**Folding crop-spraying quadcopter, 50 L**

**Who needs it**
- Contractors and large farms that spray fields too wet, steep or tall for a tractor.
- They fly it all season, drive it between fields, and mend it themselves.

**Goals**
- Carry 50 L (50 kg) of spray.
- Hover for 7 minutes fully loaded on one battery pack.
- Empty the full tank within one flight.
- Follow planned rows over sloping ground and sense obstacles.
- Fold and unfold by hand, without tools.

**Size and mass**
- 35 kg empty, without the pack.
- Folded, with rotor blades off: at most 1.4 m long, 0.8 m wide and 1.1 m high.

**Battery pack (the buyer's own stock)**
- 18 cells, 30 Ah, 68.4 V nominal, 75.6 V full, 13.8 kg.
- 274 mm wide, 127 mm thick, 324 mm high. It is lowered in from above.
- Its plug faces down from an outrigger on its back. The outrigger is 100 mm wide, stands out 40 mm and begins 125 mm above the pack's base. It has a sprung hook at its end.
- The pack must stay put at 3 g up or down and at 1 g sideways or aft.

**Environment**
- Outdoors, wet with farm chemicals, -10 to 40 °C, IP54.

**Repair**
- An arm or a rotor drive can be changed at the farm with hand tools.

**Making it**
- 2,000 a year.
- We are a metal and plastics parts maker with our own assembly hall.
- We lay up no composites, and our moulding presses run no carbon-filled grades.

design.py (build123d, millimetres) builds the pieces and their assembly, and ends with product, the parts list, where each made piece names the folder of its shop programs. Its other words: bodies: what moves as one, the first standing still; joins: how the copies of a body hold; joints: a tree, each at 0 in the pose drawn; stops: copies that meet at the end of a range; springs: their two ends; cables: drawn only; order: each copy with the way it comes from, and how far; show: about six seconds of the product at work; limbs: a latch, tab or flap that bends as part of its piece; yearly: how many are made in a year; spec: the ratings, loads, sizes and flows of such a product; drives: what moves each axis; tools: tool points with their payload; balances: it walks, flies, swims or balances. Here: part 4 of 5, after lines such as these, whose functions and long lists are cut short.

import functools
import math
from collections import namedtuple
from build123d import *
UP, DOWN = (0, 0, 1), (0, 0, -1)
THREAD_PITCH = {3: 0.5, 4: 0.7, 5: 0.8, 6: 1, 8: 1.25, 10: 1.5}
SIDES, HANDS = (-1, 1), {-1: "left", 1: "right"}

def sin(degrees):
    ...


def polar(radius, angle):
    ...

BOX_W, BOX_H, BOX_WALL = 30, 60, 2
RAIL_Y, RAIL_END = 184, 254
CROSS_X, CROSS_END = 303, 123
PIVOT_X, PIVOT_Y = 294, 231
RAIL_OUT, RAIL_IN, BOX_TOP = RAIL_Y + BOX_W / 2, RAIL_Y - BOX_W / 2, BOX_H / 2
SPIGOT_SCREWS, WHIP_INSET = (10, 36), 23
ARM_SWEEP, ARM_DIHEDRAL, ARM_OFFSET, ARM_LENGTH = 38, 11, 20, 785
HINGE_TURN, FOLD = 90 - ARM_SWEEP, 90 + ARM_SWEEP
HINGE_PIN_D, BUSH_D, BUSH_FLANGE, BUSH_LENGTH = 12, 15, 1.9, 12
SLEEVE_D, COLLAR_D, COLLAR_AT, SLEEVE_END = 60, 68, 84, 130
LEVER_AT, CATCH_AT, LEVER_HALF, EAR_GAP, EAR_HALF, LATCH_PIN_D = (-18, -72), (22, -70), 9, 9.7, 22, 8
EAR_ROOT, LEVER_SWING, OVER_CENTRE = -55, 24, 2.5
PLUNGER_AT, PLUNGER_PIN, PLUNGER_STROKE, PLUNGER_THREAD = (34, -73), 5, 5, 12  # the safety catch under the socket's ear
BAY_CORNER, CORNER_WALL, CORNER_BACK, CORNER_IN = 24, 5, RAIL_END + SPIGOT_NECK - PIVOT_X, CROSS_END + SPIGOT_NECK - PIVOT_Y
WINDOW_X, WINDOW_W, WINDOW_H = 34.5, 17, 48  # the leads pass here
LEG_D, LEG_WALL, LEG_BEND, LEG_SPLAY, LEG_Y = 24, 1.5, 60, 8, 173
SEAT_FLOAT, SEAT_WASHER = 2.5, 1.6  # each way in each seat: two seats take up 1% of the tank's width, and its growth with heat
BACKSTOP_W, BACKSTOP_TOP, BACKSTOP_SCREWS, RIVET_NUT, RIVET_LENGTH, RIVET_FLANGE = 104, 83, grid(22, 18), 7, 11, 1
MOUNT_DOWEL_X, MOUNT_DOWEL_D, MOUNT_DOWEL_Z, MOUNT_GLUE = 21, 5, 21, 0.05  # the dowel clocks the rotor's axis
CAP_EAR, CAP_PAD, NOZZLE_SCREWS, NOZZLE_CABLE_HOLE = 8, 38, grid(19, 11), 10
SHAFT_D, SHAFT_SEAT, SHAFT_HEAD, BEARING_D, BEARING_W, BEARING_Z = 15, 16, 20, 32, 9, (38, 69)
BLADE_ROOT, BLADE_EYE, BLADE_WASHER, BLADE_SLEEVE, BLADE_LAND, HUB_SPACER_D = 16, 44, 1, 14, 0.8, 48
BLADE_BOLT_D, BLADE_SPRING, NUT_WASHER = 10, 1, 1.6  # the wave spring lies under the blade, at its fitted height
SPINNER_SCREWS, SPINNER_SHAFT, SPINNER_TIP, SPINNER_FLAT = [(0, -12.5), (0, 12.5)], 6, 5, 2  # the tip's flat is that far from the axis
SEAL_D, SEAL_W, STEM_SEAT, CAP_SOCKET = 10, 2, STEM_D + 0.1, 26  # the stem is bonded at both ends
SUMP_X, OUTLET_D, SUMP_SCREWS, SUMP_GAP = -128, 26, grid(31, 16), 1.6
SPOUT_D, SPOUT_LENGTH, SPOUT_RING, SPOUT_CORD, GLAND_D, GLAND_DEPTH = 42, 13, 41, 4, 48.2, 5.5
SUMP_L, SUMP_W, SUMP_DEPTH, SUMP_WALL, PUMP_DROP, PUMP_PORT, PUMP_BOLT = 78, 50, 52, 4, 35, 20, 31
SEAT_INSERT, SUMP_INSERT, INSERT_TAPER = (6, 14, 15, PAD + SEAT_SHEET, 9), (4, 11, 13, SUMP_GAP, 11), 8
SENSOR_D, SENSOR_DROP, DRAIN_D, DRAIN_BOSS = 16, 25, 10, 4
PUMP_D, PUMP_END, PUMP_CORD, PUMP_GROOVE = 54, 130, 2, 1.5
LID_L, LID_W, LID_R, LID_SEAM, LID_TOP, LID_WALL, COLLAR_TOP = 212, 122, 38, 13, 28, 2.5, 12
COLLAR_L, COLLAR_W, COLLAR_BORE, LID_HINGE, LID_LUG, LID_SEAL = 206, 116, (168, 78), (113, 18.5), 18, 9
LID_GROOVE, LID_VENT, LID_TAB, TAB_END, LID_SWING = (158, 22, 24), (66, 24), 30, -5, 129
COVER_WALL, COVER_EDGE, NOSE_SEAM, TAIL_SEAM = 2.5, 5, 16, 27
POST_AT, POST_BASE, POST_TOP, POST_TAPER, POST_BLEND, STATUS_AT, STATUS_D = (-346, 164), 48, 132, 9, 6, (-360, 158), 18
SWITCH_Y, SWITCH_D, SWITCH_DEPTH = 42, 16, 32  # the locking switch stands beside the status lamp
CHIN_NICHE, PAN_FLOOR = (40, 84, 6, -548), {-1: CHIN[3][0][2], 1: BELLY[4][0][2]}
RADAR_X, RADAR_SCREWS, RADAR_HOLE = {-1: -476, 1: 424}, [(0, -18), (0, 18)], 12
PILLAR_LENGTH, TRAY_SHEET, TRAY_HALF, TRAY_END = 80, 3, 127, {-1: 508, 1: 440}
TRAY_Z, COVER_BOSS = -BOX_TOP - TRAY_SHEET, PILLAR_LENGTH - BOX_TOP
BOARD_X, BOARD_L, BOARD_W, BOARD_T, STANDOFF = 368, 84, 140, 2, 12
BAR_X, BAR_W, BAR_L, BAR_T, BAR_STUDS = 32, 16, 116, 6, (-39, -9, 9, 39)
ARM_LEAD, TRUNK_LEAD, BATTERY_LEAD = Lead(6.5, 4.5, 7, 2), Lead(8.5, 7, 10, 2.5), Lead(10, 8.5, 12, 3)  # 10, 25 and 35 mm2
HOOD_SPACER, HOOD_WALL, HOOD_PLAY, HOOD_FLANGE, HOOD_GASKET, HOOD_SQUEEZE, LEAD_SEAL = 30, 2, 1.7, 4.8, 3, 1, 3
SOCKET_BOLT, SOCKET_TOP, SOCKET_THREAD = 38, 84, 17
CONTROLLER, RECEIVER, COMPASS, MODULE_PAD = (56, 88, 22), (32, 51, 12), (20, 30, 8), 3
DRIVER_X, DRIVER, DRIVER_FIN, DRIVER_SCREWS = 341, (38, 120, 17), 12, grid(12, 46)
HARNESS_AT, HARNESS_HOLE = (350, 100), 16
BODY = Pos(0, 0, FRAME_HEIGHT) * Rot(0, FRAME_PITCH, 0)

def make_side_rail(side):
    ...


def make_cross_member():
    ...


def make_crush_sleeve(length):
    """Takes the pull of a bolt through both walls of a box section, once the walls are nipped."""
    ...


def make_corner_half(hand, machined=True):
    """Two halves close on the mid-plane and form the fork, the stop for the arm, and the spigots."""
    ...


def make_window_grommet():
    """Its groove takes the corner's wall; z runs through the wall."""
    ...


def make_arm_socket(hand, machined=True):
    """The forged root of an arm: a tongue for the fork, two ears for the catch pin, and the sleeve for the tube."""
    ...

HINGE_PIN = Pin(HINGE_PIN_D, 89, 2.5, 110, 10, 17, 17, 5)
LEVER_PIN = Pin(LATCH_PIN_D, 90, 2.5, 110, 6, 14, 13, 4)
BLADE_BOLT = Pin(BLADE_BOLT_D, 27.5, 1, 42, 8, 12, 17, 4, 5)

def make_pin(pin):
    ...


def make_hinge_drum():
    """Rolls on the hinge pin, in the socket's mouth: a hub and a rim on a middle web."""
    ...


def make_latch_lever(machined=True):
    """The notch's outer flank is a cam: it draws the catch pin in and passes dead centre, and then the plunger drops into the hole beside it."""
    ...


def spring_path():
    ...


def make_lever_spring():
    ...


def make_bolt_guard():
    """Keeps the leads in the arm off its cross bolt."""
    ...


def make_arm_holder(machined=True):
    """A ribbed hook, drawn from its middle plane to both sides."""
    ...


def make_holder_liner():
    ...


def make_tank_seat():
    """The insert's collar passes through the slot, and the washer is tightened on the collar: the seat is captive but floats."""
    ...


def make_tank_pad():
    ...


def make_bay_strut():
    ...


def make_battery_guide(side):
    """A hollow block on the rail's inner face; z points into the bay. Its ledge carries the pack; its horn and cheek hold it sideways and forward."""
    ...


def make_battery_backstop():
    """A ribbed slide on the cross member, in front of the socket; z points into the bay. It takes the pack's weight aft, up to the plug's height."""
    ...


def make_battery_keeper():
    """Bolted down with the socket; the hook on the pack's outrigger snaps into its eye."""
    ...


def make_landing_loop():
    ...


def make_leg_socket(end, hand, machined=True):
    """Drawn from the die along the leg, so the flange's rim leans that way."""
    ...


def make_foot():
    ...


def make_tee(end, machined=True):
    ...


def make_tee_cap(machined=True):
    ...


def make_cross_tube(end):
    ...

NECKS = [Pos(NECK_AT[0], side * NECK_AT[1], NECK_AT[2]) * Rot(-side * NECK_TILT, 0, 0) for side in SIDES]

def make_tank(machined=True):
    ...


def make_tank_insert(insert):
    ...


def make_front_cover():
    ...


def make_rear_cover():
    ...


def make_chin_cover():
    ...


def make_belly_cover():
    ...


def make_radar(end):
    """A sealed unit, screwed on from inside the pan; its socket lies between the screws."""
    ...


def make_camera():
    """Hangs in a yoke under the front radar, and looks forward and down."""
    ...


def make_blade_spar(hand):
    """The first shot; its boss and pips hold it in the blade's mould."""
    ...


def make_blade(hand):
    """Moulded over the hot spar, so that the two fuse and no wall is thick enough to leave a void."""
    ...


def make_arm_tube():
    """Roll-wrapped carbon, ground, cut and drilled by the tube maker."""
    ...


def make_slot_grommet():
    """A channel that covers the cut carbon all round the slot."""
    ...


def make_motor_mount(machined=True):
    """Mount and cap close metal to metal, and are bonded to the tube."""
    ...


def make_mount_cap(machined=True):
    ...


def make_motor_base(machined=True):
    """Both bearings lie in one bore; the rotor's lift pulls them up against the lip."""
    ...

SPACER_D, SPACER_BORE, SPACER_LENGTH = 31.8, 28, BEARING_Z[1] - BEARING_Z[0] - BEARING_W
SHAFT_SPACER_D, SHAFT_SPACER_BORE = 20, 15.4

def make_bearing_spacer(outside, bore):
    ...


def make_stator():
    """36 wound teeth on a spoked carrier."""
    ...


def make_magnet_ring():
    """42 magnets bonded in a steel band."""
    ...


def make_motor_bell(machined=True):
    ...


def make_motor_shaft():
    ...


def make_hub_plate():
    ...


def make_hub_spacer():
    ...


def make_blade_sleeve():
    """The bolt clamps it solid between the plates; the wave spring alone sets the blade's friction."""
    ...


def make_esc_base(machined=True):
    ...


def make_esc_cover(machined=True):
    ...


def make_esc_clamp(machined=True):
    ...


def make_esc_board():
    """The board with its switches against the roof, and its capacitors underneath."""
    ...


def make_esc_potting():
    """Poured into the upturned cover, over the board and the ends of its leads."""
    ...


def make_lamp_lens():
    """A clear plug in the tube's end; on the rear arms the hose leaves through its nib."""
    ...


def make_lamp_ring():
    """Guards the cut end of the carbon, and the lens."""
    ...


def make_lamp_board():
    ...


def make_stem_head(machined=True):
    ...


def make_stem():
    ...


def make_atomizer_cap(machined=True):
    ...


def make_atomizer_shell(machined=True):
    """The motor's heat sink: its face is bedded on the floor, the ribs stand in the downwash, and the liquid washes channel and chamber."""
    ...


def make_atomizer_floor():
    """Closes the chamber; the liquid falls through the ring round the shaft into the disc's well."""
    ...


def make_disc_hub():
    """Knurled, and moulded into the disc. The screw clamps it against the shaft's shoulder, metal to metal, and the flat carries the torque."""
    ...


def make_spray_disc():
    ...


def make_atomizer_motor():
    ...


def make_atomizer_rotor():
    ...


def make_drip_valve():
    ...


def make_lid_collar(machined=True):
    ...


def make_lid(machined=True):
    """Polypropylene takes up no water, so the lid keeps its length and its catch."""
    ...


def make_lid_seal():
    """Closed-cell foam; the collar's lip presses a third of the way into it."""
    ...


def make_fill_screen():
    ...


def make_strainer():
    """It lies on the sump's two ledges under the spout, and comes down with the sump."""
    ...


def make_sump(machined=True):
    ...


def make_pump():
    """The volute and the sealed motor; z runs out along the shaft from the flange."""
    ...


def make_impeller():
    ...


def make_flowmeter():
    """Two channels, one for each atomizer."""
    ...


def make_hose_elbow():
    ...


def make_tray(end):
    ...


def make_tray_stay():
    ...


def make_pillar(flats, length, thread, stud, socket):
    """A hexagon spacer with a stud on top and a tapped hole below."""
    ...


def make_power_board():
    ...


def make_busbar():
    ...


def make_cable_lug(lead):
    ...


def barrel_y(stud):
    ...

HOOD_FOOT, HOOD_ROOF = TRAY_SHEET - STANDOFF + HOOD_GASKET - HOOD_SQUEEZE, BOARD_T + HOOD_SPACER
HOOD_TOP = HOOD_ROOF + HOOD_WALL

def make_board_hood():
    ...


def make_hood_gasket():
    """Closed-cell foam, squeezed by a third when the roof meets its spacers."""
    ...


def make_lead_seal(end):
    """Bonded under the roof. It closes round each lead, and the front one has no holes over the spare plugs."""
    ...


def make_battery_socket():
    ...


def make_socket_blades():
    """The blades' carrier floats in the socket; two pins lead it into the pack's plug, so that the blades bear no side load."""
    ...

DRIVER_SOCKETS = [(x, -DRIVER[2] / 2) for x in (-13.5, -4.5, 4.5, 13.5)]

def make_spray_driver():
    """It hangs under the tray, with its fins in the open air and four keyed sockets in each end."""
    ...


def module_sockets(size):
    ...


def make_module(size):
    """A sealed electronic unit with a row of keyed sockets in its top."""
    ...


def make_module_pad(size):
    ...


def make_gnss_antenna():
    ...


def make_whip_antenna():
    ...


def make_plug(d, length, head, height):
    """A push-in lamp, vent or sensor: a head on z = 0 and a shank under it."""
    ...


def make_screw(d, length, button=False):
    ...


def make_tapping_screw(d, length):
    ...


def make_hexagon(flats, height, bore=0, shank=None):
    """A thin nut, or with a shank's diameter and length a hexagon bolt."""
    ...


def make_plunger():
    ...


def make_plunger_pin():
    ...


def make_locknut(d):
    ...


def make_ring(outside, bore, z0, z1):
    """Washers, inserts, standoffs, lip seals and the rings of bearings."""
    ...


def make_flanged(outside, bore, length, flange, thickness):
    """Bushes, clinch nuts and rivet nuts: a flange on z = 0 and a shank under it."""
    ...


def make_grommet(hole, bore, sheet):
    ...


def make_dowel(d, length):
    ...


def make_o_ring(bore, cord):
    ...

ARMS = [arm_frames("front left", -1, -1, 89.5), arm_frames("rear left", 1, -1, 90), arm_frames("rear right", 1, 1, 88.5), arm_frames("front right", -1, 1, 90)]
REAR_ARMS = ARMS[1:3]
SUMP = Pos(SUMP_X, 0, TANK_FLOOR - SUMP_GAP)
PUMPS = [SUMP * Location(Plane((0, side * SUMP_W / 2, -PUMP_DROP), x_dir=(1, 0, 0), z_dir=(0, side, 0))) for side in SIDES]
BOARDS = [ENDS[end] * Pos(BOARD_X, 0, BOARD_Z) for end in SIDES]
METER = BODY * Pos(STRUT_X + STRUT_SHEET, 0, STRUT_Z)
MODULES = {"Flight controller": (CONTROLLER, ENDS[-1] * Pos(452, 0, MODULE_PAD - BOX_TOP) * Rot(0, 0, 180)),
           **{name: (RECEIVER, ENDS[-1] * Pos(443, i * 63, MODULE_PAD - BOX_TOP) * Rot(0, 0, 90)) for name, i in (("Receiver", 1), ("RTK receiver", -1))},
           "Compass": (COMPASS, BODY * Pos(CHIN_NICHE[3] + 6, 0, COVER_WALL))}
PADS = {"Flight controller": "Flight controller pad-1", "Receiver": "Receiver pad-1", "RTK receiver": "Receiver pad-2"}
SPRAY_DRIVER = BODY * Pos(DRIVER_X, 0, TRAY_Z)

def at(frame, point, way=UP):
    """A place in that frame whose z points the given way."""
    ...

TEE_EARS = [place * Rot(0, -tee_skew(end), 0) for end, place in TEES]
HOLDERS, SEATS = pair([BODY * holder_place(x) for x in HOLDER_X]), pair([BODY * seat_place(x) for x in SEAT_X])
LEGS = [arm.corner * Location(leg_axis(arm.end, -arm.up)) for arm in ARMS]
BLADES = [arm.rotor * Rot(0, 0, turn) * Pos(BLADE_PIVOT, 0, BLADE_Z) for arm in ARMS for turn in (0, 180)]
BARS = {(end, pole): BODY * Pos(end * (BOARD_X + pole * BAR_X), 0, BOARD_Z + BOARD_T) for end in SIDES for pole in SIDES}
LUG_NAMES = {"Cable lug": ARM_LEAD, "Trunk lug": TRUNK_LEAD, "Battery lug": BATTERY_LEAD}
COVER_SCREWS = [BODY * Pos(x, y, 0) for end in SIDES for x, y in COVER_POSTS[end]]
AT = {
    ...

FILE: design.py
    "Battery socket": [BODY * Pos(CROSS_X, 0, 0)],
    "Socket blades": [BODY * Pos(CROSS_X, 0, 0)],
    "Socket sleeve": [at(BODY, (CROSS_X, i * SOCKET_BOLT, -BOX_TOP)) for i in SIDES],
    "Tray grommet": [BODY * Pos(HARNESS_AT[0], side * HARNESS_AT[1], TRAY_Z) for side in SIDES],
    "Socket bolt": [at(BODY, (CROSS_X, i * SOCKET_BOLT, TRAY_Z), DOWN) for i in SIDES],
    **{name: [place] for name, (size, place) in MODULES.items()},
    "Flight controller pad": [MODULES["Flight controller"][1] * Pos(0, 0, -MODULE_PAD)],
    "Receiver pad": [MODULES[name][1] * Pos(0, 0, -MODULE_PAD) for name in ("Receiver", "RTK receiver")],
    "GNSS antenna": [BODY * Pos(POST_AT[0], side * POST_AT[1], POST_TOP - COVER_WALL - 0.1) for side in SIDES],
    "Whip antenna": [BODY * Pos(WHIP_INSET - RAIL_END, side * RAIL_Y, -BOX_TOP) for side in SIDES],
    "Status lamp": [BODY * Pos(STATUS_AT[0], 0, STATUS_AT[1])],
    "Locking switch": [BODY * Pos(STATUS_AT[0], SWITCH_Y, STATUS_AT[1])],
    **{name: [BODY] for name in ("Front cover", "Rear cover", "Chin cover", "Belly cover", "Front radar", "Camera", "Rear radar")},
    "Radar screw, nylon patch": [BODY * Pos(RADAR_X[end] + x, y, PAN_FLOOR[end] + COVER_WALL) for end in SIDES for x, y in RADAR_SCREWS],
    "Cover pillar": [place * Pos(0, 0, -BOX_TOP) for place in COVER_SCREWS],
    "Cover insert": [at(place, (0, 0, COVER_BOSS), DOWN) for place in COVER_SCREWS],
    "Cover screw": [at(place, (0, 0, TRAY_Z - COVER_WALL), DOWN) for place in COVER_SCREWS],
}


def placed(name, piece):
    return [place * piece for place in AT[name]]


if __name__ == "__main__":
    assembly = Compound(children=[
        *placed("Side rail left", make_side_rail(-1)),  # Side rail left
        *placed("Side rail right", make_side_rail(1)),  # Side rail right
        *placed("Cross member", make_cross_member()),  # Cross member
        *placed("Corner half A", make_corner_half(1)),  # Corner half A
        *placed("Corner half B", make_corner_half(-1)),  # Corner half B
        *placed("Rail screw, thread lock", make_screw(6, 10, button=True)),  # Rail screw, thread lock
        *placed("Tray screw, thread lock", make_screw(6, 12, button=True)),  # Tray screw, thread lock
        *placed("Corner bolt", make_screw(6, 110)),  # Corner bolt
        *placed("Corner nut", make_locknut(6)),  # Corner nut
        *placed("Latch lever", make_latch_lever()),  # Latch lever
        *placed("Lever pin", make_pin(LEVER_PIN)),  # Lever pin
        *placed("Lever nut", make_locknut(LEVER_PIN.thread)),  # Lever nut
        *placed("Lever washer", make_ring(16, 8.4, 0, 0.5)),  # Lever washer
        *placed("Lever spring", make_lever_spring()),  # Lever spring
        *placed("Latch plunger", make_plunger()),  # Latch plunger
        *placed("Latch plunger pin", make_plunger_pin()),  # Latch plunger pin
        *placed("Window grommet", make_window_grommet()),  # Window grommet
        *placed("Stop screw", make_hexagon(10, 4, shank=(6, 12))),  # Stop screw
        *placed("Stop nut", make_hexagon(10, 3, 6)),  # Stop nut
        *placed("Hinge pin", make_pin(HINGE_PIN)),  # Hinge pin
        *placed("Hinge nut", make_locknut(HINGE_PIN.thread)),  # Hinge nut
        *placed("Hinge drum", make_hinge_drum()),  # Hinge drum
        *placed("Arm holder", make_arm_holder()),  # Arm holder
        *placed("Holder liner", make_holder_liner()),  # Holder liner
        *placed("Rail sleeve", make_crush_sleeve(BOX_W - BOX_WALL)),  # Rail sleeve
        *placed("Holder bolt", make_screw(5, 45, button=True)),  # Holder bolt
        *placed("Holder nut", make_locknut(5)),  # Holder nut
        *placed("Battery guide left", make_battery_guide(-1)),  # Battery guide left
        *placed("Battery guide right", make_battery_guide(1)),  # Battery guide right
        *placed("Battery backstop", make_battery_backstop()),  # Battery backstop
        *placed("Rivet nut", make_flanged(RIVET_NUT, 5, RIVET_LENGTH, 10, RIVET_FLANGE)),  # Rivet nut
        *placed("Backstop screw, thread lock", make_screw(5, 16, button=True)),  # Backstop screw, thread lock
        *placed("Battery keeper", make_battery_keeper()),  # Battery keeper
        *placed("Guide screw", make_tapping_screw(4.8, 50)),  # Guide screw
        *placed("Bay strut", make_bay_strut()),  # Bay strut
        *placed("Clinch nut", make_flanged(6.4, 5, 0.9, 8.7, 2)),  # Clinch nut
        *placed("Seat screw", make_screw(5, 35, button=True)),  # Seat screw
        *placed("Landing loop", make_landing_loop()),  # Landing loop
        *placed("Leg socket front left", make_leg_socket(-1, -1)),  # Leg socket front left
        *placed("Leg socket rear left", make_leg_socket(1, 1)),  # Leg socket rear left
        *placed("Leg socket rear right", make_leg_socket(1, -1)),  # Leg socket rear right
        *placed("Leg socket front right", make_leg_socket(-1, 1)),  # Leg socket front right
        *placed("Leg bolt", make_screw(5, 45, button=True)),  # Leg bolt
        *placed("Leg nut", make_locknut(5)),  # Leg nut
        *placed("Foot", make_foot()),  # Foot
        *placed("Front tee", make_tee(-1)),  # Front tee
        *placed("Rear tee", make_tee(1)),  # Rear tee
        *placed("Tee cap", make_tee_cap()),  # Tee cap
        *placed("Tee screw", make_screw(4, 16, button=True)),  # Tee screw
        *placed("Tee nut", make_locknut(4)),  # Tee nut
        *placed("Front cross tube", make_cross_tube(-1)),  # Front cross tube
        *placed("Rear cross tube", make_cross_tube(1)),  # Rear cross tube
        *placed("Cross tube bolt", make_screw(4, 35, button=True)),  # Cross tube bolt
        *placed("Cross tube nut", make_locknut(4)),  # Cross tube nut
        *placed("Arm socket left", make_arm_socket(-1)),  # Arm socket left
        *placed("Arm socket right", make_arm_socket(1)),  # Arm socket right
        *placed("Hinge bush", make_flanged(BUSH_D + 0.03, HINGE_PIN_D + 0.02, BUSH_LENGTH, 22, BUSH_FLANGE)),  # Hinge bush
        *placed("Catch pin", make_dowel(LATCH_PIN_D, 40)),  # Catch pin
        *placed("Arm tube", make_arm_tube()),  # Arm tube
        *placed("Bolt guard", make_bolt_guard()),  # Bolt guard
        *placed("Tube bolt", make_screw(5, 80)),  # Tube bolt
        *placed("Tube nut", make_locknut(5)),  # Tube nut
        *placed("Motor mount", make_motor_mount()),  # Motor mount
        *placed("Mount cap", make_mount_cap()),  # Mount cap
        *placed("Mount screw", make_screw(5, 55)),  # Mount screw
        *placed("Mount dowel", make_dowel(MOUNT_DOWEL_D, 14)),  # Mount dowel
        *placed("Slot grommet", make_slot_grommet()),  # Slot grommet
        *placed("Motor base", make_motor_base()),  # Motor base
        *placed("Motor grommet", make_flanged(13.8, 10.5, 6, 16, 1)),  # Motor grommet
        *placed("Motor stator", make_stator()),  # Motor stator
        *placed("Motor magnet ring", make_magnet_ring()),  # Motor magnet ring
        *placed("Bearing outer ring", make_ring(BEARING_D, 21, 0, BEARING_W)),  # Bearing outer ring
        *placed("Bearing inner ring", make_ring(20.4, SHAFT_D, 0, BEARING_W)),  # Bearing inner ring
        *placed("Bearing spacer", make_bearing_spacer(SPACER_D, SPACER_BORE)),  # Bearing spacer
        *placed("Shaft spacer", make_bearing_spacer(SHAFT_SPACER_D, SHAFT_SPACER_BORE)),  # Shaft spacer
        *placed("Motor bell", make_motor_bell()),  # Motor bell
        *placed("Motor shaft", make_motor_shaft()),  # Motor shaft
        *placed("Rim screw, thread lock", make_screw(3, 6, button=True)),  # Rim screw, thread lock
        *placed("Shaft washer", make_ring(18, 6.4, 0, 1.6)),  # Shaft washer
        *placed("Shaft screw, thread lock", make_screw(6, 12, button=True)),  # Shaft screw, thread lock
        *placed("Hub plate", make_hub_plate()),  # Hub plate
        *placed("Hub spacer", make_hub_spacer()),  # Hub spacer
        *placed("Hub screw, thread lock", make_screw(5, 40, button=True)),  # Hub screw, thread lock
        *placed("Blade CCW", make_blade(1)),  # Blade CCW
        *placed("Blade CW", make_blade(-1)),  # Blade CW
        *placed("Blade spar CCW", make_blade_spar(1)),  # Blade spar CCW
        *placed("Blade spar CW", make_blade_spar(-1)),  # Blade spar CW
        *placed("Blade sleeve", make_blade_sleeve()),  # Blade sleeve
        *placed("Blade washer", make_ring(32, BLADE_SLEEVE + 0.2, 0, BLADE_WASHER)),  # Blade washer
        *placed("Blade wave spring", make_ring(28, BLADE_SLEEVE + 0.5, 0, BLADE_SPRING)),  # Blade wave spring
        *placed("Blade bolt", make_pin(BLADE_BOLT)),  # Blade bolt
        *placed("Blade nut washer", make_ring(16, 8.4, 0, NUT_WASHER)),  # Blade nut washer
        *placed("Blade nut", make_locknut(BLADE_BOLT.thread)),  # Blade nut
        *placed("ESC base", make_esc_base()),  # ESC base
        *placed("ESC cover", make_esc_cover()),  # ESC cover
        *placed("ESC clamp", make_esc_clamp()),  # ESC clamp
        *placed("ESC board", make_esc_board()),  # ESC board
        *placed("ESC potting", make_esc_potting()),  # ESC potting
        *placed("ESC screw", make_screw(4, 45)),  # ESC screw
        *placed("Lamp ring", make_lamp_ring()),  # Lamp ring
        *placed("Lamp lens", make_lamp_lens()),  # Lamp lens
        *placed("Lamp board", make_lamp_board()),  # Lamp board
        *placed("Stem head", make_stem_head()),  # Stem head
        *placed("Stem", make_stem()),  # Stem
        *placed("Stem grommet", make_flanged(NOZZLE_CABLE_HOLE, 6.5, 6.5, 13, 1)),  # Stem grommet
        *placed("Stem screw", make_screw(4, 12)),  # Stem screw
        *placed("Stem bolt", make_screw(3, 35)),  # Stem bolt
        *placed("Stem nut", make_locknut(3)),  # Stem nut
        *placed("Atomizer cap", make_atomizer_cap()),  # Atomizer cap
        *placed("Atomizer shell", make_atomizer_shell()),  # Atomizer shell
        *placed("Atomizer floor", make_atomizer_floor()),  # Atomizer floor
        *placed("Atomizer cap screw", make_screw(3, 10, button=True)),  # Atomizer cap screw
        *placed("Atomizer motor", make_atomizer_motor()),  # Atomizer motor
        *placed("Atomizer motor rotor", make_atomizer_rotor()),  # Atomizer motor rotor
        *placed("Atomizer motor screw", make_screw(3, 16, button=True)),  # Atomizer motor screw
        *placed("Shaft seal", make_ring(SEAL_D, SPINNER_SHAFT, 0, SEAL_W)),  # Shaft seal
        *placed("Spray disc", make_spray_disc()),  # Spray disc
        *placed("Disc hub", make_disc_hub()),  # Disc hub
        *placed("Disc washer", make_ring(7, 3.2, 0, 0.5)),  # Disc washer
        *placed("Disc screw, thread lock", make_screw(3, 8, button=True)),  # Disc screw, thread lock
        *placed("Anti-drip valve", make_drip_valve()),  # Anti-drip valve
        *placed("Tank", make_tank()),  # Tank
        *placed("Tank seat", make_tank_seat()),  # Tank seat
        *placed("Tank pad", make_tank_pad()),  # Tank pad
        *placed("Seat insert", make_tank_insert(SEAT_INSERT)),  # Seat insert
        *placed("Sump insert", make_tank_insert(SUMP_INSERT)),  # Sump insert
        *placed("Seat washer", make_ring(18, 6.4, 0, SEAT_WASHER)),  # Seat washer
        *placed("Tank screw, thread lock", make_screw(6, 16, button=True)),  # Tank screw, thread lock
        *placed("Lid collar", make_lid_collar()),  # Lid collar
        *placed("Lid", make_lid()),  # Lid
        *placed("Lid seal", make_lid_seal()),  # Lid seal
        *placed("Lid pin", make_dowel(4, 45)),  # Lid pin
        *placed("Lid vent", make_plug(6.15, 6, 11, 2.5)),  # Lid vent
        *placed("Fill screen", make_fill_screen()),  # Fill screen
        *placed("Strainer", make_strainer()),  # Strainer
        *placed("Sump seal", make_o_ring(SPOUT_RING, SPOUT_CORD)),  # Sump seal
        *placed("Sump", make_sump()),  # Sump
        *placed("Sump screw", make_screw(4, 16)),  # Sump screw
        *placed("Sump washer", make_ring(9, 4.3, 0, 0.8)),  # Sump washer
        *placed("Drain plug", make_hexagon(15, 6, shank=(DRAIN_D, 8))),  # Drain plug
        *placed("Pump seal", make_o_ring(PUMP_PORT, PUMP_CORD)),  # Pump seal
        *placed("Level sensor", make_ring(SENSOR_D, 4, 0, 7)),  # Level sensor
        *placed("Pump", make_pump()),  # Pump
        *placed("Pump impeller", make_impeller()),  # Pump impeller
        *placed("Pump screw", make_screw(4, 16, button=True)),  # Pump screw
        *placed("Pump nut", make_locknut(4)),  # Pump nut
        *placed("Flowmeter", make_flowmeter()),  # Flowmeter
        *placed("Flowmeter screw", make_screw(4, 8, button=True)),  # Flowmeter screw
        *placed("Hose elbow", make_hose_elbow()),  # Hose elbow
        *placed("Front tray", make_tray(-1)),  # Front tray
        *placed("Rear tray", make_tray(1)),  # Rear tray
        *placed("Tray stay", make_tray_stay()),  # Tray stay
        *placed("Stay screw, thread lock", make_screw(6, 12, button=True)),  # Stay screw, thread lock
        *placed("Stay bolt", make_screw(5, 12, button=True)),  # Stay bolt
        *placed("Stay nut", make_locknut(5)),  # Stay nut
        *placed("Board standoff", make_ring(7.1, 4, 0, STANDOFF)),  # Board standoff
        *placed("Power board", make_power_board()),  # Power board
        *placed("Board screw", make_screw(4, 8, button=True)),  # Board screw
        *placed("Busbar", make_busbar()),  # Busbar
        *placed("Hood spacer", make_pillar(7, HOOD_SPACER, 4, 8, 10)),  # Hood spacer
        *placed("Board hood", make_board_hood()),  # Board hood
        *placed("Hood gasket", make_hood_gasket()),  # Hood gasket
        *placed("Front lead seal", make_lead_seal(-1)),  # Front lead seal
        *placed("Rear lead seal", make_lead_seal(1)),  # Rear lead seal
        *placed("Cable lug", make_cable_lug(ARM_LEAD)),  # Cable lug
        *placed("Trunk lug", make_cable_lug(TRUNK_LEAD)),  # Trunk lug
        *placed("Battery lug", make_cable_lug(BATTERY_LEAD)),  # Battery lug
        *placed("Lug screw", make_screw(6, 10, button=True)),  # Lug screw
        *placed("Lug spring washer", make_ring(12, 6.4, 0, 0.5)),  # Lug spring washer
        *placed("Battery socket", make_battery_socket()),  # Battery socket
        *placed("Socket blades", make_socket_blades()),  # Socket blades
        *placed("Socket bolt", make_screw(5, 80)),  # Socket bolt
        *placed("Socket sleeve", make_crush_sleeve(BOX_H)),  # Socket sleeve
        *placed("Tray grommet", make_grommet(HARNESS_HOLE, 12, TRAY_SHEET)),  # Tray grommet
        *placed("Flight controller", make_module(CONTROLLER)),  # Flight controller
        *placed("Flight controller pad", make_module_pad(CONTROLLER)),  # Flight controller pad
        *placed("Receiver", make_module(RECEIVER)),  # Receiver
        *placed("Receiver pad", make_module_pad(RECEIVER)),  # Receiver pad
        *placed("RTK receiver", make_module(RECEIVER)),  # RTK receiver
        *placed("Compass", make_module(COMPASS)),  # Compass
        *placed("Spray driver", make_spray_driver()),  # Spray driver
        *placed("Driver screw, thread lock", make_screw(4, 10, button=True)),  # Driver screw, thread lock
        *placed("GNSS antenna", make_gnss_antenna()),  # GNSS antenna
        *placed("Whip antenna", make_whip_antenna()),  # Whip antenna
        *placed("Status lamp", make_plug(STATUS_D - 0.1, 14, 24, 3)),  # Status lamp
        *placed("Locking switch", make_plug(SWITCH_D - 0.1, SWITCH_DEPTH, 20, 4)),  # Locking switch
        *placed("Front cover", make_front_cover()),  # Front cover
        *placed("Rear cover", make_rear_cover()),  # Rear cover
        *placed("Chin cover", make_chin_cover()),  # Chin cover
        *placed("Belly cover", make_belly_cover()),  # Belly cover
        *placed("Front radar", make_radar(-1)),  # Front radar
        *placed("Camera", make_camera()),  # Camera
        *placed("Rear radar", make_radar(1)),  # Rear radar
        *placed("Radar screw, nylon patch", make_screw(4, 8, button=True)),  # Radar screw, nylon patch
        *placed("Cover pillar", make_pillar(8, PILLAR_LENGTH, 5, 7, 12)),  # Cover pillar
        *placed("Cover insert", make_ring(6, 5, -8, 0)),  # Cover insert
        *placed("Cover screw", make_screw(5, 16)),  # Cover screw
    ])

# The product: copies by name, what moves, what holds, and the order of assembly

def xyz(frame, point=(0, 0, 0)):
    return [round(v, 3) for v in (frame * Pos(*point)).position]


def way(frame, direction=UP):
    return [round(v, 6) for v in ((frame * Pos(*direction)).position - frame.position).normalized()]


def of(name, k=0, shares=1):
    """The k-th of that many equal shares of a piece's copies."""
    each = len(AT[name]) // shares
    return [f"{name}-{k * each + i + 1}" for i in range(each)]


def every(names, k=0, shares=1):
    return [copy for name in names for copy in of(name, k, shares)]


def put(copies, frame, direction, travel):
    return {"put": copies, "from": way(frame, direction), "travel": travel}


def fit(copies, travel, direction=UP):
    """Steps that bring each copy in along its own axis; those that come the same way share a step."""
    steps = {}
    for copy in copies:
        name, _, number = copy.rpartition("-")
        steps.setdefault(tuple(round(v, 4) + 0 for v in way(AT[name][int(number) - 1], direction)), []).append(copy)
    return [{"put": names, "from": list(heading), "travel": travel} for heading, names in steps.items()]


def slip(copies, lift, aside):
    """Nuts and screws in a tight place: in from the side, then along their own axis."""
    places = [AT[copy.rpartition("-")[0]][int(copy.rpartition("-")[2]) - 1] for copy in copies]
    return [{"put": [copy], "path": [[lift * v for v in way(place)], [round(v, 2) for v in aside(place.position)]]} for copy, place in zip(copies, places)]


def away(frame, distance):
    """Straight out from the frame's z axis."""
    plane = Plane(frame)
    return lambda point: (point - plane.origin - plane.z_dir * (point - plane.origin).dot(plane.z_dir)).normalized() * distance


def group(name, first, *steps):
    return {"group": name, "steps": [{"put": first}, *steps]}


def thread(male, d, start, end):
    return {"male": male, "d": d, "pitch": THREAD_PITCH[d], "from": start, "to": end}


def socket_of(k):
    return f"Arm socket {'left' if k < 2 else 'right'}-{k % 2 + 1}"


def blades_of(k, name="Blade"):
    return of(f"{name} {'CW' if k % 2 else 'CCW'}", k // 2, 2)


ON_ARM = ["Hinge bush", "Catch pin", "Stop screw", "Stop nut", "Latch plunger", "Arm tube", "Bolt guard", "Tube bolt", "Tube nut", "Motor mount",
          "Mount cap", "Mount screw", "Mount dowel", "Slot grommet", "ESC potting", "Motor base", "Motor stator",
          "Motor grommet", "Bearing outer ring", "Bearing spacer", "ESC base", "ESC cover", "ESC clamp", "ESC board", "ESC screw", "Lamp ring",
          "Lamp lens", "Lamp board", "Hinge drum"]
ON_ROTOR = ["Motor bell", "Motor magnet ring", "Motor shaft", "Bearing inner ring", "Shaft spacer", "Shaft washer", "Shaft screw, thread lock",
            "Rim screw, thread lock", "Hub plate", "Hub spacer", "Hub screw, thread lock", "Blade sleeve", "Blade washer", "Blade wave spring",
            "Blade bolt", "Blade nut washer", "Blade nut"]
ON_STEM = ["Stem head", "Stem", "Stem grommet", "Stem screw", "Stem bolt", "Stem nut", "Atomizer cap", "Atomizer shell", "Atomizer floor", "Atomizer cap screw",
           "Atomizer motor", "Atomizer motor screw", "Shaft seal", "Anti-drip valve"]
BLADE_SWING, TAB_FLEX = (120.5, 122.5), 13
# To fold, the blades are turned to trail the arm, clear of the other arms and the body
ROTOR_PARK, BLADE_PARK = {-1: 150, 1: -165}, {-1: (62, 117), 1: (88, 88)}
SPRING_TIPS = [tuple(spring_path() @ t) for t in (0, 1)]

bodies, joins, joints, stops, springs, drives, limbs = {"frame": []}, [], [], [], [], [], []


def hinge(name, on, frame, point=(0, 0, 0), axis=UP, moves=None, **more):
    joints.append({"name": name, "type": "hinge", "on": on, "moves": moves or name, "at": xyz(frame, point), "axis": way(frame, axis), **more})


def parked(arm):
    first, second = BLADE_PARK[arm.end][::-arm.side]
    return {f"{arm.name} safety catch": PLUNGER_STROKE, f"{arm.name} latch": LEVER_SWING, f"{arm.name} blade 1": -first,
            f"{arm.name} blade 2": second, f"{arm.name} rotor": arm.side * ROTOR_PARK[arm.end]}


for k, arm in enumerate(ARMS):
    n, name, socket = k + 1, arm.name, socket_of(k)
    bodies[f"{name} arm"] = [socket, *every(ON_ARM, k, 4), *(every(ON_STEM, k - 1, 2) if arm.end > 0 else [])]
    bodies[f"{name} latch"], bodies[f"{name} rotor"] = [f"Latch lever-{n}"], every(ON_ROTOR, k, 4)
    joins += [*[[bush, socket, "press"] for bush in of("Hinge bush", k, 4)], [f"Catch pin-{n}", socket, "press"], [f"Arm tube-{n}", socket, "glue"],
              [f"ESC board-{n}", f"ESC cover-{n}", "glue"],
              [f"Lamp lens-{n}", f"Arm tube-{n}", "glue"], [f"Lamp board-{n}", f"Lamp lens-{n}", "glue"], [f"Motor stator-{n}", f"Motor base-{n}", "glue"],
              [f"Motor mount-{n}", f"Arm tube-{n}", "glue"], [f"Mount cap-{n}", f"Arm tube-{n}", "glue"], [f"Mount dowel-{n}", f"Motor mount-{n}", "press"],
              [f"Slot grommet-{n}", f"Arm tube-{n}", "snap"], [f"Lamp ring-{n}", f"Arm tube-{n}", "glue"], [f"ESC potting-{n}", f"ESC cover-{n}", "glue"],
              [f"Motor magnet ring-{n}", f"Motor bell-{n}", "glue"], [f"Motor shaft-{n}", f"Motor bell-{n}", "glue"],
              [f"Motor grommet-{n}", f"Motor base-{n}", "press"], [f"Window grommet-{n}", f"Corner half B-{n}", "snap"],
              *[[f"Corner half {half}-{n}", box, "glue"] for half in "AB" for box in (f"Side rail {HANDS[arm.side]}-1", f"Cross member-{1 + (arm.end > 0)}")],
              *[[copy, f"Motor base-{n}", "press"] for copy in of("Bearing outer ring", k, 4)],
              *[[copy, f"Motor shaft-{n}", "press"] for copy in of("Bearing inner ring", k, 4)]]
    hinge(f"{name} latch", "frame", arm.hinge, (*LEVER_AT, 0), DOWN, range=[0, LEVER_SWING], holds_by=[f"Latch plunger pin-{n}", f"Latch lever-{n}"],
          after={f"{name} safety catch": PLUNGER_STROKE})
    springs.append({"copy": f"Lever spring-{n}", "from": ["frame", xyz(AT["Lever spring"][k], SPRING_TIPS[1])],
                    "to": [f"{name} latch", xyz(AT["Lever spring"][k], SPRING_TIPS[0])]})
    bodies[f"{name} safety catch"], plunger = [f"Latch plunger pin-{n}"], AT["Latch plunger"][k]
    joints.append({"name": f"{name} safety catch", "type": "slide", "on": f"{name} arm", "moves": f"{name} safety catch", "at": xyz(plunger),
                   "axis": way(plunger), "range": [0, PLUNGER_STROKE], "holds_by": [f"Latch plunger-{n}", f"Latch plunger pin-{n}"]})
    # the stop screw is set until the shut latch pulls with about 600 N; a rear arm folds after the front arm on its side
    first = ARMS[0 if arm.side < 0 else 3]
    hinge(f"{name} fold", "frame", arm.hinge, moves=f"{name} arm", range=[0, FOLD], holds_by=[f"Latch lever-{n}", f"Catch pin-{n}"],
          after={**parked(first), f"{first.name} fold": FOLD, **parked(arm)} if arm.end > 0 else parked(arm))
    hinge(f"{name} rotor", f"{name} arm", arm.rotor)
    # a loaded hover asks 243 N of each rotor, at 2400 rpm and 12 N m; 3200 rpm and 22 N m give 440 N
    drives.append({"joint": f"{name} rotor", "by": [f"Motor stator-{n}", f"Motor magnet ring-{n}"], "rated": 12, "peak": 22, "speed": 19200})
    stops += [{"joint": f"{name} latch", "at": 0, "between": [f"Latch lever-{n}", f"Catch pin-{n}"]},
              {"joint": f"{name} latch", "at": LEVER_SWING, "between": [f"Latch lever-{n}", f"Corner half A-{n}"]},
              {"joint": f"{name} fold", "at": 0, "between": [f"Stop screw-{n}", f"Corner half A-{n}"]},
              {"joint": f"{name} fold", "at": FOLD, "between": [f"Arm tube-{n}", f"Holder liner-{(2, 1, 3, 4)[k]}"]}]
    for j, (blade, spar) in enumerate(zip(blades_of(k), blades_of(k, "Blade spar"))):
        bodies[f"{name} blade {j + 1}"] = [blade, spar]
        joins.append([blade, spar, "overmould"])
        swing = [-BLADE_SWING[k % 2], BLADE_SWING[1 - k % 2]]
        hinge(f"{name} blade {j + 1}", f"{name} rotor", BLADES[2 * k + j], range=swing, holds_by=[f"Blade washer-{4 * k + 2 * j + 1}", blade])
        stops += [{"joint": f"{name} blade {j + 1}", "at": angle, "between": [blade, f"Hub spacer-{n}"]} for angle in swing]

for k, (side, arm) in enumerate(zip(("left", "right"), REAR_ARMS)):
    n = k + 1
    bodies[f"{side} disc"] = every(["Atomizer motor rotor", "Spray disc", "Disc hub", "Disc washer", "Disc screw, thread lock"], k, 2)
    bodies[f"{side} impeller"], bodies[f"{side} lid"] = [f"Pump impeller-{n}"], every(["Lid", "Lid seal", "Lid vent"], k, 2)
    hinge(f"{side} disc", f"{arm.name} arm", arm.tip)
    hinge(f"{side} impeller", "frame", PUMPS[k])
    hinge(f"{side} lid", "frame", NECKS[k], (LID_HINGE[0], 0, LID_HINGE[1]), (0, 1, 0), range=[0, LID_SWING], after={f"{side} lid tab": TAB_FLEX})
    stops.append({"joint": f"{side} lid", "at": LID_SWING, "between": [f"Lid-{n}", f"Lid collar-{n}"]})
    limbs.append({"name": f"{side} lid tab", "of": f"Lid-{n}",
                  "box": [[-LID_L / 2 - 12, -LID_TAB / 2 - 1, -6], [-LID_L / 2 + 1, LID_TAB / 2 + 1, LID_SEAM - 0.5]],
                  "at": xyz(NECKS[k], (-LID_L / 2 - 1, 0, LID_SEAM - 0.5)), "axis": way(NECKS[k], (0, 1, 0)), "range": [0, TAB_FLEX]})
    # the disc holds its 15000 rpm up to 6 L/min; emptying the tank in one flight takes 3.6 L/min a side
    drives += [{"joint": f"{side} disc", "by": [f"Atomizer motor-{n}", f"Atomizer motor rotor-{n}"], "rated": 0.3, "peak": 0.45, "speed": 90000},
               {"joint": f"{side} impeller", "by": [f"Pump-{n}", f"Pump impeller-{n}"], "rated": 0.12, "peak": 0.2, "speed": 36000}]
    # the atomizer's floor and stem are bonded with epoxy, and its motor is bedded in a heat-conducting one; the lid's collar is welded on a hot plate
    joins += [[f"Atomizer floor-{n}", f"Atomizer shell-{n}", "glue"], [f"Lid collar-{n}", "Tank-1", "weld"], [f"Lid seal-{n}", f"Lid-{n}", "press"],
              [f"Stem-{n}", f"Stem head-{n}", "glue"], [f"Stem-{n}", f"Atomizer cap-{n}", "glue"], [f"Spray disc-{n}", f"Disc hub-{n}", "overmould"],
              [f"Lid vent-{n}", f"Lid-{n}", "press"], [f"Lid pin-{n}", f"Lid collar-{n}", "press"], [f"Fill screen-{n}", "Tank-1", "rests"],
              [f"Atomizer motor-{n}", f"Atomizer shell-{n}", "glue"], [f"GNSS antenna-{n}", "Front cover-1", "glue"], [f"Tray grommet-{n}", "Rear tray-1", "snap"],
              [f"Stem grommet-{n}", f"Mount cap-{n + 1}", "press"], *[[foot, f"Landing loop-{n}", "press"] for foot in of("Foot", k, 2)],
              *[[copy, f"{('Front', 'Rear')[k]} tray-1", "press"] for copy in of("Board standoff", k, 2)],
              *[[bar, f"Power board-{n}", "solder"] for bar in of("Busbar", k, 2)], [f"{('Front', 'Rear')[k]} lead seal-1", f"Board hood-{n}", "glue"]]

joins += [*[[f"Holder liner-{n}", f"Arm holder-{n}", "glue"] for n in range(1, 5)],
          *[[copy, "Tank-1", "press"] for copy in every(["Seat insert", "Sump insert"])],
          *[[f"Clinch nut-{i + 1}", f"Tank seat-{i // 2 + 1}" if i < 8 else "Bay strut-1", "press"] for i in range(10)],
          *[[f"Cover insert-{i + 1}", "Front cover-1" if i < 4 else "Rear cover-1", "press"] for i in range(8)],
          *[join for name, pad in PADS.items() for join in ([f"{name}-1", pad, "glue"], [pad, "Front tray-1", "glue"])], ["Compass-1", "Chin cover-1", "glue"],
          *[[copy, "Cross member-2", "press"] for copy in of("Rivet nut")], ["Status lamp-1", "Front cover-1", "glue"], ["Locking switch-1", "Front cover-1", "glue"], ["Level sensor-1", "Sump-1", "glue"]]

OUT, LEFT, RIGHT = (1, 0, 0), (0, -1, 0), (0, 1, 0)


def corner_steps(k):
    """The lever's pin holds both halves in line while the frame is bonded; the hinge pin stands in its bores too until the epoxy has cured."""
    n = k + 1
    return group(f"corner {n}", [f"Corner half B-{n}"], *[put([copy], ARMS[k].corner, UP, 60) for copy in (f"Window grommet-{n}", f"Corner half A-{n}")],
                 *latch_steps(k))


def latch_steps(k):
    """The latch goes into the closed corner, and comes out of the finished frame the same way: the spring between the two bosses, and then up over one."""
    n, frame = k + 1, ARMS[k].hinge
    path = [[round(travel * v, 2) for v in way(frame, heading)] for heading, travel in ((DOWN, 15), ((*polar(1, -60), 0), 70))]
    return [{"put": [f"Lever spring-{n}"], "path": path}, put([f"Latch lever-{n}"], frame, OUT, 90), put(of("Lever washer", k, 4), frame, OUT, 70),
            *fit([f"Lever pin-{n}"], 120)]


def gear_steps():
    steps = []
    for k, arms in enumerate(((0, 1), (3, 2))):
        loop = f"Landing loop-{k + 1}"
        steps.append(group(f"loop {k + 1}", [loop], {"put": of("Foot", k, 2), "along": loop},
                           *[step for i in arms for step in (put([f"Leg socket {ARMS[i].name}-1"], LEGS[i], DOWN, 70), *fit([f"Leg bolt-{i + 1}"], 50),
                                                             *fit([f"Leg nut-{i + 1}"], 15))]))
    for k, end in enumerate(("Front", "Rear")):
        steps.append(group(f"cross tube {k + 1}", [f"{end} cross tube-1"], *fit(of(f"{end} tee"), 50, DOWN), *fit(of("Cross tube bolt", k, 2), 40),
                           *fit(of("Cross tube nut", k, 2), 15)))
    return [*steps, group("landing gear", ["@loop 1"], put(["@cross tube 1"], BODY, RIGHT, 40), put(["@cross tube 2"], BODY, RIGHT, 40),
                          put(["@loop 2"], BODY, RIGHT, 40),
                          *fit(of("Tee cap"), 30), *fit(of("Tee screw"), 25),
                          *[step for k, ears in enumerate(TEE_EARS) for step in slip(of("Tee nut", k, 4), 8, away(ears, 90))])]


def tray_steps(k):
    name = ("Front", "Rear")[k]
    units = ([*fit(PADS.values(), 40), *fit(every(PADS), 40)] if k == 0 else
             [*fit(of("Tray grommet"), 15), *fit(of("Spray driver"), 20, DOWN), *fit(of("Driver screw, thread lock"), 20)])
    return [group(f"board {k + 1}", [f"Power board-{k + 1}"], *fit(of("Busbar", k, 2), 20)),
            group(f"hood {k + 1}", [f"Board hood-{k + 1}"], *fit([f"{name} lead seal-1"], 50, DOWN)),
            group(f"tray {k + 1}", [f"{name} tray-1"], *fit(of("Board standoff", k, 2), 20, DOWN), *units, *fit([f"Hood gasket-{k + 1}"], 20),
                  put([f"@board {k + 1}"], BODY, UP, 30), *fit(of("Hood spacer", k, 2), 40, DOWN)),
            put([f"@tray {k + 1}"], BODY, DOWN, 120)]


def atomizer_steps(k):
    n, tip = k + 1, REAR_ARMS[k].tip
    bolts, nuts = of("Stem bolt", k, 2), of("Stem nut", k, 2)
    return [group(f"disc {n}", [f"Disc hub-{n}"], put([f"Spray disc-{n}"], tip, DOWN, 15)),
            group(f"atomizer {n}", [f"Atomizer shell-{n}"], put([f"Atomizer floor-{n}"], tip, DOWN, 25), put([f"Shaft seal-{n}"], tip, UP, 70),
                  put([f"Atomizer motor-{n}", f"Atomizer motor rotor-{n}"], tip, UP, 90), *fit(of("Atomizer motor screw", k, 2), 30),
                  put([f"@disc {n}"], tip, DOWN, 20), *fit([f"Disc washer-{n}"], 15), *fit([f"Disc screw, thread lock-{n}"], 15),
                  put([f"Atomizer cap-{n}"], tip, UP, 20), *fit(of("Atomizer cap screw", k, 2), 45), *fit([f"Anti-drip valve-{n}"], 30),
                  put([f"Stem-{n}"], tip, UP, 40), put([f"Stem head-{n}"], tip, UP, 60), *fit(bolts, 45), *fit(nuts, 15))]


def arm_steps(k):
    n, arm = k + 1, ARMS[k]
    tip, plates, washers = arm.tip, of("Hub plate", k, 4), of("Blade washer", k, 4)
    lower, upper = ([f"Bearing outer ring-{i}", f"Bearing inner ring-{i}"] for i in (2 * n - 1, 2 * n))
    blades = {f"{arm.name} blade {j + 1}": two for j, two in enumerate(zip(blades_of(k, "Blade spar"), blades_of(k)))}
    hung = [] if arm.end < 0 else [*fit([f"Stem grommet-{k}"], 20), put([f"@atomizer {k}"], tip, DOWN, 20), *slip(of("Stem screw", k - 1, 2), 16, away(tip, 90))]
    return [*(atomizer_steps(k - 1) if hung else []),
            group(f"bell {n}", [f"Motor bell-{n}"], put([f"Motor shaft-{n}"], tip, UP, 70), put([f"Motor magnet ring-{n}"], tip, DOWN, 50),
                  *fit(of("Rim screw, thread lock", k, 4), 12)),
            group(f"motor {n}", [f"Motor base-{n}"], put(upper, tip, DOWN, 50), put([f"Bearing spacer-{n}", f"Shaft spacer-{n}"], tip, DOWN, 40),
                  put(lower, tip, DOWN, 20),
                  *fit([f"Motor grommet-{n}"], 15), put([f"Motor stator-{n}"], tip, UP, 40), put([f"@bell {n}"], tip, UP, 50), *fit([f"Shaft washer-{n}"], 15),
                  *fit([f"Shaft screw, thread lock-{n}"], 20)),
            group(f"controller {n}", [f"ESC cover-{n}"], put([f"ESC board-{n}"], tip, DOWN, 30), {"put": [f"ESC potting-{n}"], "in_place": "poured"}),
            group(f"lamp {n}", [f"Lamp lens-{n}"], put([f"Lamp board-{n}"], tip, (-1, 0, 0), 30)),
            *[group(name, [spar], put([blade], tip, UP, 25)) for name, (spar, blade) in blades.items()],
            group(f"propeller {n}", plates[:1], *[put(copies, tip, UP, 25) for copies in ([f"Hub spacer-{n}"], of("Blade sleeve", k, 4),
                                                                                          of("Blade wave spring", k, 4), washers[0::2],
                                                                                          *[["@" + name] for name in blades], washers[1::2], plates[1:])],
                  *fit(of("Blade bolt", k, 4), 45), *fit(of("Blade nut washer", k, 4), 15), *fit(of("Blade nut", k, 4), 15)),
            group(f"stop {n}", [f"Stop screw-{n}"], *fit([f"Stop nut-{n}"], 15, DOWN)),
            group(f"tube {n}", [f"Arm tube-{n}"], *fit([f"Bolt guard-{n}"], 60), *fit([f"Slot grommet-{n}"], 15)),
            group(f"mount {n}", [f"Motor mount-{n}"], *fit([f"Mount dowel-{n}"], 25)),
            group(f"arm {n}", [socket_of(k)], *fit(of("Hinge bush", k, 4), 35), put([f"@stop {n}"], arm.hinge, (-1, 0, 0), 20),
                  put([f"@tube {n}"], tip, OUT, 100), *fit([f"Tube bolt-{n}"], 90), *fit([f"Tube nut-{n}"], 15),
                  put([f"@mount {n}"], tip, UP, 40), put([f"@motor {n}"], tip, UP, 20), put([f"Mount cap-{n}"], tip, DOWN, 40),
                  *fit(of("Mount screw", k, 4), 90),
                  put([f"ESC base-{n}"], tip, UP, 110), put([f"@controller {n}"], tip, UP, 80), put([f"ESC clamp-{n}"], tip, DOWN, 40),
                  *fit(of("ESC screw", k, 4), 80),
                  put([f"Lamp ring-{n}"], tip, OUT, 35), put([f"@lamp {n}"], tip, OUT, 35), *hung),
            put([f"@arm {n}"], arm.hinge, OUT, 220), put([f"Hinge drum-{n}"], arm.hinge, RIGHT, 70), *fit([f"Hinge pin-{n}"], 120), *fit([f"Hinge nut-{n}"], 25),
            put([f"Catch pin-{n}"], arm.hinge, (0, 0, arm.up), 80), *fit([f"Latch plunger-{n}", f"Latch plunger pin-{n}"], 30)]


def tank_steps():
    lids = [step for k in (0, 1) for step in (put([f"Lid collar-{k + 1}"], NECKS[k], UP, 20), put([f"Fill screen-{k + 1}"], NECKS[k], UP, 70))]
    return [*[group(f"seat {k + 1}", [f"Tank seat-{k + 1}"], *fit([f"Clinch nut-{2 * k + i}" for i in (1, 2)], 15)) for k in range(4)],
            *[group(f"lid {k + 1}", [f"Lid-{k + 1}"], put([f"Lid seal-{k + 1}"], NECKS[k], DOWN, 30), put([f"Lid vent-{k + 1}"], NECKS[k], UP, 20))
              for k in (0, 1)],
            group("sump", ["Sump-1"], *fit(of("Strainer"), 25), *fit(of("Sump seal"), 15), *fit(of("Drain plug"), 15), *fit(of("Level sensor"), 25)),
            group("tank", ["Tank-1"], *fit(every(["Seat insert", "Sump insert"]), 25, DOWN), *fit(of("Tank pad"), 20, DOWN),
                  *[put([f"@seat {k + 1}"], SEATS[k], DOWN, 20) for k in range(4)],
                  *fit(of("Seat washer"), 15), *fit(of("Tank screw, thread lock"), 25),
                  put(["@sump"], SUMP, DOWN, 20), *fit(of("Sump washer"), 70), *fit(of("Sump screw"), 80),
                  *fit(of("Pump seal"), 15),
                  *[put([f"Pump-{k + 1}", f"Pump impeller-{k + 1}"], PUMPS[k], UP, 20) for k in (0, 1)], *fit(of("Pump screw"), 120),
                  *slip(of("Pump nut"), 9, lambda point: (math.copysign(60, point.X - SUMP_X), 0, 0)), *lids,
                  *[step for k in (0, 1) for step in (put([f"@lid {k + 1}"], NECKS[k], UP, 40), *fit([f"Lid pin-{k + 1}"], 60, DOWN))]),
            put(["@tank"], BODY, UP, 480), *fit(of("Seat screw")[:8], 50)]


def cover_steps(k):
    cover, pan = (("Front cover-1", "Chin cover-1"), ("Rear cover-1", "Belly cover-1"))[k]
    fittings = [put(of("GNSS antenna"), BODY, DOWN, 130), *fit(of("Status lamp"), 25), *fit(of("Locking switch"), 45)] if k == 0 else []
    radar, compass = ((["Front radar-1", "Camera-1"], of("Compass")), (["Rear radar-1"], []))[k]
    return [group(f"cover {k + 1}", [cover], *fit(of("Cover insert", k, 2), 40), *fittings, *fit(of("Cover pillar", k, 2), 30, DOWN)),
            group(f"pan {k + 1}", [pan], put(radar, BODY, DOWN, 70), *fit(of("Radar screw, nylon patch", k, 2), 130), *fit(compass, 30)),
            put([f"@cover {k + 1}"], BODY, UP, 150), put([f"@pan {k + 1}"], BODY, DOWN, 100), *fit(of("Cover screw", k, 2), 170)]


# Screws with no locknut or spring washer go into metal with medium thread lock; those in the covers' inserts and in the radars have a nylon patch
order = [
    *[corner_steps(k) for k in range(4)],
    group("rear end", ["Cross member-2"], put(["@corner 2"], BODY, LEFT, 60), put(["@corner 3"], BODY, RIGHT, 60)),
    {"put": ["Cross member-1"]}, put(["@corner 1"], BODY, LEFT, 60), put(["@corner 4"], BODY, RIGHT, 60),
    put(every(["Side rail left", "Side rail right"]), BODY, OUT, 60),
    put(["@rear end"], BODY, OUT, 60), *fit(of("Rail screw, thread lock"), 30), *fit(of("Whip antenna"), 20, DOWN),
    *tray_steps(0), *tray_steps(1), *fit(of("Tray screw, thread lock"), 30), *fit(of("Tray stay"), 30), *fit(of("Stay screw, thread lock"), 30),
    *fit(of("Stay bolt"), 25), *fit(of("Stay nut"), 15), *fit(of("Socket sleeve"), 70), *fit(of("Rail sleeve"), 40),
    *fit(of("Rivet nut"), 20), *fit(of("Battery backstop"), 20), *fit(of("Backstop screw, thread lock"), 30), *fit(of("Battery keeper"), 20),
    put(["Battery socket-1", "Socket blades-1"], BODY, UP, 30), *fit(of("Socket bolt"), 90),
    *gear_steps(), put(["@landing gear"], BODY, DOWN, 30), *fit(of("Corner bolt"), 120),
    *[step for k, leg in enumerate(LEGS) for step in slip(of("Corner nut", k, 4), 10, away(ARMS[k].corner * Pos(0, LEG_Y - PIVOT_Y, 0), 60))],
    *[step for k, arm in enumerate(ARMS) for step in slip(of("Lever nut", k, 4), 12, away(arm.corner * Pos(0, LEG_Y - PIVOT_Y, 0), 60))],
    *[group(f"holder {n}", [f"Arm holder-{n}"], *fit([f"Holder liner-{n}"], 40, OUT)) for n in range(1, 5)],
    *[put([f"@holder {k + 1}"], HOLDERS[k], LEFT, 30) for k in range(4)], *fit(of("Holder bolt"), 50), *fit(of("Holder nut"), 15),
    *fit(every(["Battery guide left", "Battery guide right"]), 20), *fit(of("Guide screw"), 60),
    group("strut", ["Bay strut-1"], *fit(of("Clinch nut")[8:], 15), put(["Flowmeter-1"], METER, OUT, 50), *fit(of("Flowmeter screw"), 20)),
    put(["@strut"], BODY, UP, 160), *fit(of("Seat screw")[8:], 50),
    *[step for k in range(4) for step in arm_steps(k)],
    # the leads go through their hood first, the thin ones before they get their plugs; it slides down them once the lugs are bolted
    *fit(every(LUG_NAMES), 30), *fit(of("Lug spring washer"), 25), *fit(of("Lug screw"), 30),
    *[{"put": [f"@hood {k + 1}"], "path": [[round(v * travel, 2) for v in way(BODY, heading)] for heading, travel in ((UP, 50), (OUT, end * 120))]}
      for k, end in enumerate(SIDES)],
    *fit(of("Board screw"), 20), *cover_steps(0), *cover_steps(1), *tank_steps(),
    *[put([f"Hose elbow-{k + 1}"], BODY, DOWN, 60) for k in (0, 1)],
    *[step for k, arm in enumerate(ARMS) for step in (put([f"@propeller {k + 1}"], arm.tip, UP, 20), *fit(of("Hub screw, thread lock", k, 4), 50))],
]


def cable(d, finish, *runs):
    """runs: (body, frame, points in that frame); the cable passes each point heading from the one before to the one after.
    A first or last run of two points is straight."""
    points = [(body, Vector(xyz(frame, p))) for body, frame, path in runs for p in path]
    legs = [(b[1] - a[1]).normalized() for a, b in zip(points, points[1:])]
    lengths = [(b[1] - a[1]).length for a, b in zip(points, points[1:])]
    headings = [legs[0], *[(a * (m if m > 4 * n else 1) + b * (n if n > 4 * m else 1)).normalized()
                           for a, b, m, n in zip(legs, legs[1:], lengths, lengths[1:])], legs[-1]]
    for run, end, beside in ((runs[0], 0, 1), (runs[-1], -1, -2)):
        if len(run[2]) == 2:
            headings[beside] = headings[end]
    return {"d": d, "finish": finish, "through": [[body, [round(v, 1) for v in p], [round(v, 3) for v in h]] for (body, p), h in zip(points, headings)]}


def bay(end, side, path):
    """Points under a cover, as distances from the frame's middle."""
    return "frame", BODY, [(end * x, side * y, z) for x, y, z in path]


def from_lug(end, pole, stud):
    """Up out of a lug and through the hood."""
    return "frame", BARS[end, pole], [(0, barrel_y(stud), z) for z in (BAR_T + 8, HOOD_ROOF)]


def plug(name, k):
    """Up out of a module's k-th socket."""
    size, place = MODULES[name]
    return "frame", place * Pos(*module_sockets(size)[k], size[2]), [(0, 0, -4), (0, 0, 4)]


def from_driver(side, k):
    """Out of the k-th socket in that end of the spray driver."""
    x, z = DRIVER_SOCKETS[k]
    return "frame", SPRAY_DRIVER, [(x, side * (DRIVER[1] / 2 + out), z) for out in (-4, 0)]


def on_board(k, xy):
    """Up out of a plug on the front (0) or rear (1) board, and through the hood."""
    return "frame", BOARDS[k], [(*xy, BOARD_T + 4), (*xy, HOOD_TOP)]


def back(*runs):
    return [(body, frame, path[::-1]) for body, frame, path in runs[::-1]]


def through_corner(arm, height, path):
    """In at the window, where each lead has its own height; a lead under the middle takes the mirror image of the path."""
    points = [(WINDOW_X, CORNER_IN + CORNER_WALL / 2, abs(height)), *path]
    return "frame", arm.corner, [(x, y, math.copysign(1, arm.up * height) * z) for x, y, z in points]


def into_arm(arm, lane):
    """Past the drum, which it wraps as the arm folds, and along the tube."""
    height, y, z = LANES[lane]
    along = [(x, y, z) for x in (COLLAR_AT - 10, COLLAR_AT + 40, ARM_LENGTH - 240)]
    return [through_corner(arm, height, ROUTES[f"{lane} in the corner"]),
            (f"{arm.name} arm", arm.axis, [(x, y, arm.up * z) for x, y, z in [*ROUTES[f"{lane} in the socket"], *along]])]


def along_rail(side, height):
    """From the rear corner's window through a side rail, between its sleeves, to the front corner's window."""
    rear, front = (ARMS[1], ARMS[0]) if side < 0 else (ARMS[2], ARMS[3])
    ends = [through_corner(arm, height, [*ROUTES["trunk in the corner"], *[(x, RAIL_Y - PIVOT_Y, abs(height)) for x in (-36, -70)]]) for arm in (rear, front)]
    return [ends[0], ("frame", BODY, [(x, side * RAIL_Y + 0.7 * height, z + 0.7 * height) for x, z in RAIL_RUN]), *back(ends[1])]


RED, BLACK, GREY, HOSE = "red rubber", "black rubber", "dark grey rubber", "#d8d6e2 plastic"
POLES = {"plus": (1, RED), "minus": (-1, BLACK)}
# height in the corner's window, and place in the tube
LANES = {"plus": (-11.8, 8, -5.5), "minus": (11.8, 8, 5.5), "signal": (17.5, 6.6, 11.5), "spray": (-17.5, 6.6, -11.5)}
RAIL_RUN = [(185, 0), (110, 0), (60, -1.5), (-110, 3), (-150, 4.5), (-196, 1.5)]
# the hose lies in waves in the tube, which give 50 mm as the arm folds; the free elbow gives the other 15
HOSE_Y, HOSE_WAVES = -9.5, [(COLLAR_AT + 40 + 33 * k, 14.5 * sin(90 * k)) for k in range(1, 16)]
# Folding winds 46 mm of each lead onto the drum; its loop under the cover holds 60 mm
ROUTES = {
    "plus loop": [(395, 49, 39), (377, 55, 60), (359, 73, 58), (355, 96, 21), (349, 106, 5), (338, 121, -9)],
    "minus loop": [(346, 49, 43), (361, 58, 53), (371, 75, 49), (366, 93, 34), (336, 112, 20)],
    "near signal loop": [(373, 60, 31), (383, 70, 52), (378, 87, 61), (353, 105, 49), (338, 119, 25)],
    "far signal loop": [(373, -14, 32), (389, 8, 52), (398, 49, 63), (377, 84, 60), (356, 102, 45), (338, 120, 25)],
    "spray loop": [(349, 84, -6), (338, 80, 3), (326, 86, 4), (321, 101, -3), (326, 120, -13)],
    "plus trunk": [(388, 29, 40), (366, 44, 46), (338, 73, 21), (331, 95, 5), (330, 113, -2)],
    "minus trunk": [(332, 29, 37), (325, 52, 53), (324, 80, 50), (330, 115, 10)],
    "plus in the corner": [(28, -73, 12), (18, -55, 9), (16, -34, 9)],
    "minus in the corner": [(30, -75, 14), (14, -51, 18), (9, -31, 13)],
    "signal in the corner": [(28, -83, 17), (17, -58, 10), (18, -33, 8)],
    "spray in the corner": [(28, -75, 18), (19, -53, 18), (16, -30, 16)],
    "trunk in the corner": [(27, -78, 5), (-8, -52, 5)],
    "plus in the socket": [(3, -4, -8), (28, 3, -7)],
    "minus in the socket": [(8, -1, 4), (26, 1, 2)],
    "signal in the socket": [(12, -4, 10), (31, 1, 11)],
    "spray in the socket": [(2, 0, -13), (31, 2, -13)],
    "hose in the corner": [(-64, -17, -43), (-24, -17, -18), (6, -23, -3), (23, -17, 2)],
    "plus battery": [(390, 25, 42), (363, 35, 62), (354, 37, 65)],
    "minus battery": [(340, 19, 30), (359, 2, 52), (359, -16, 63), (346, -32, 68)],
    "rear signal trunk": [(363, 58, 29), (353, 76, 31), (341, 102, 18), (334, 120, 9)],
    "front signal trunk": [(334, 119, 0), (344, 96, -4), (371, 72, 16), (412, 46, 35), (426, 35, 22)],
    "battery signal": [(349, -16, 73), (363, -4, 65), (370, 12, 49), (369, 26, 27)],
    "controller feed": [(375, -26, 32), (399, -16, 41), (422, -5, 26)],
    "driver signal": [(373, 46, 28), (378, 64, 28), (367, 84, 9), (359, 94, -7)],
    "driver feed": [(365, 55, 27), (361, 70, 33), (357, 84, 26), (355, 94, -4)],
    "receiver": [(450, 65, 9), (439, 51, 16), (433, 40, 12)],
    "RTK receiver": [(436, 51, 10), (434, 36, 24), (432, 25, 20)],
    "compass": [(440, 9, 17), (480, 4, 35), (525, -3, 33), (537, -5, 22)],
    "status lamp": [(424, -20, 27), (389, -9, 82), (364, -1, 121)],
    "locking switch": [(426, -12, 27), (416, -9, 50), (393, 12, 76), (368, 35, 100)],
    "left antenna": [(446, -47, 9), (431, 5, 48), (392, 90, 61), (358, 145, 59), (349, 159, 67)],
    "right antenna": [(450, 59, 9), (399, 96, 44), (359, 145, 58), (351, 156, 64)],
    "left whip": [(442, 79, 0), (414, 109, -4), (381, 124, -13), (341, 127, -18)],
    "right whip": [(435, -62, 10), (432, -8, 38), (427, 65, 17), (410, 109, -3), (379, 125, -13), (342, 127, -17)],
    "whip in the corner": [(23, -77, 14), (6, -58, 11), (-24, -48, 12), (-41, -46, 14)],
    "front radar": [(379, -41, 34), (430, -45, 46), (500, -33, 8), (515, -10, -30), (495, 0, -41), (479, 0, -50)],
    "rear radar": [(351, 21, 74), (395, 16, 61), (439, 9, 20), (443, 2, -32), (427, 0, -75)],
    "spray under the tray": [(345, 80, -48), (346, 95, -44)],
    "feed under the tray": [(352, 85, -47), (352, 95, -42)],
    "pump hose": [(23, 38, 280), (97, 23, 348)],
    "pump": [(90, 120, 387), (14, 112, 318), (-41, 107, 265)],
    "level sensor": [(90, -108, 384), (9, -62, 320), (-38, -18, 275)],
}
cables = []
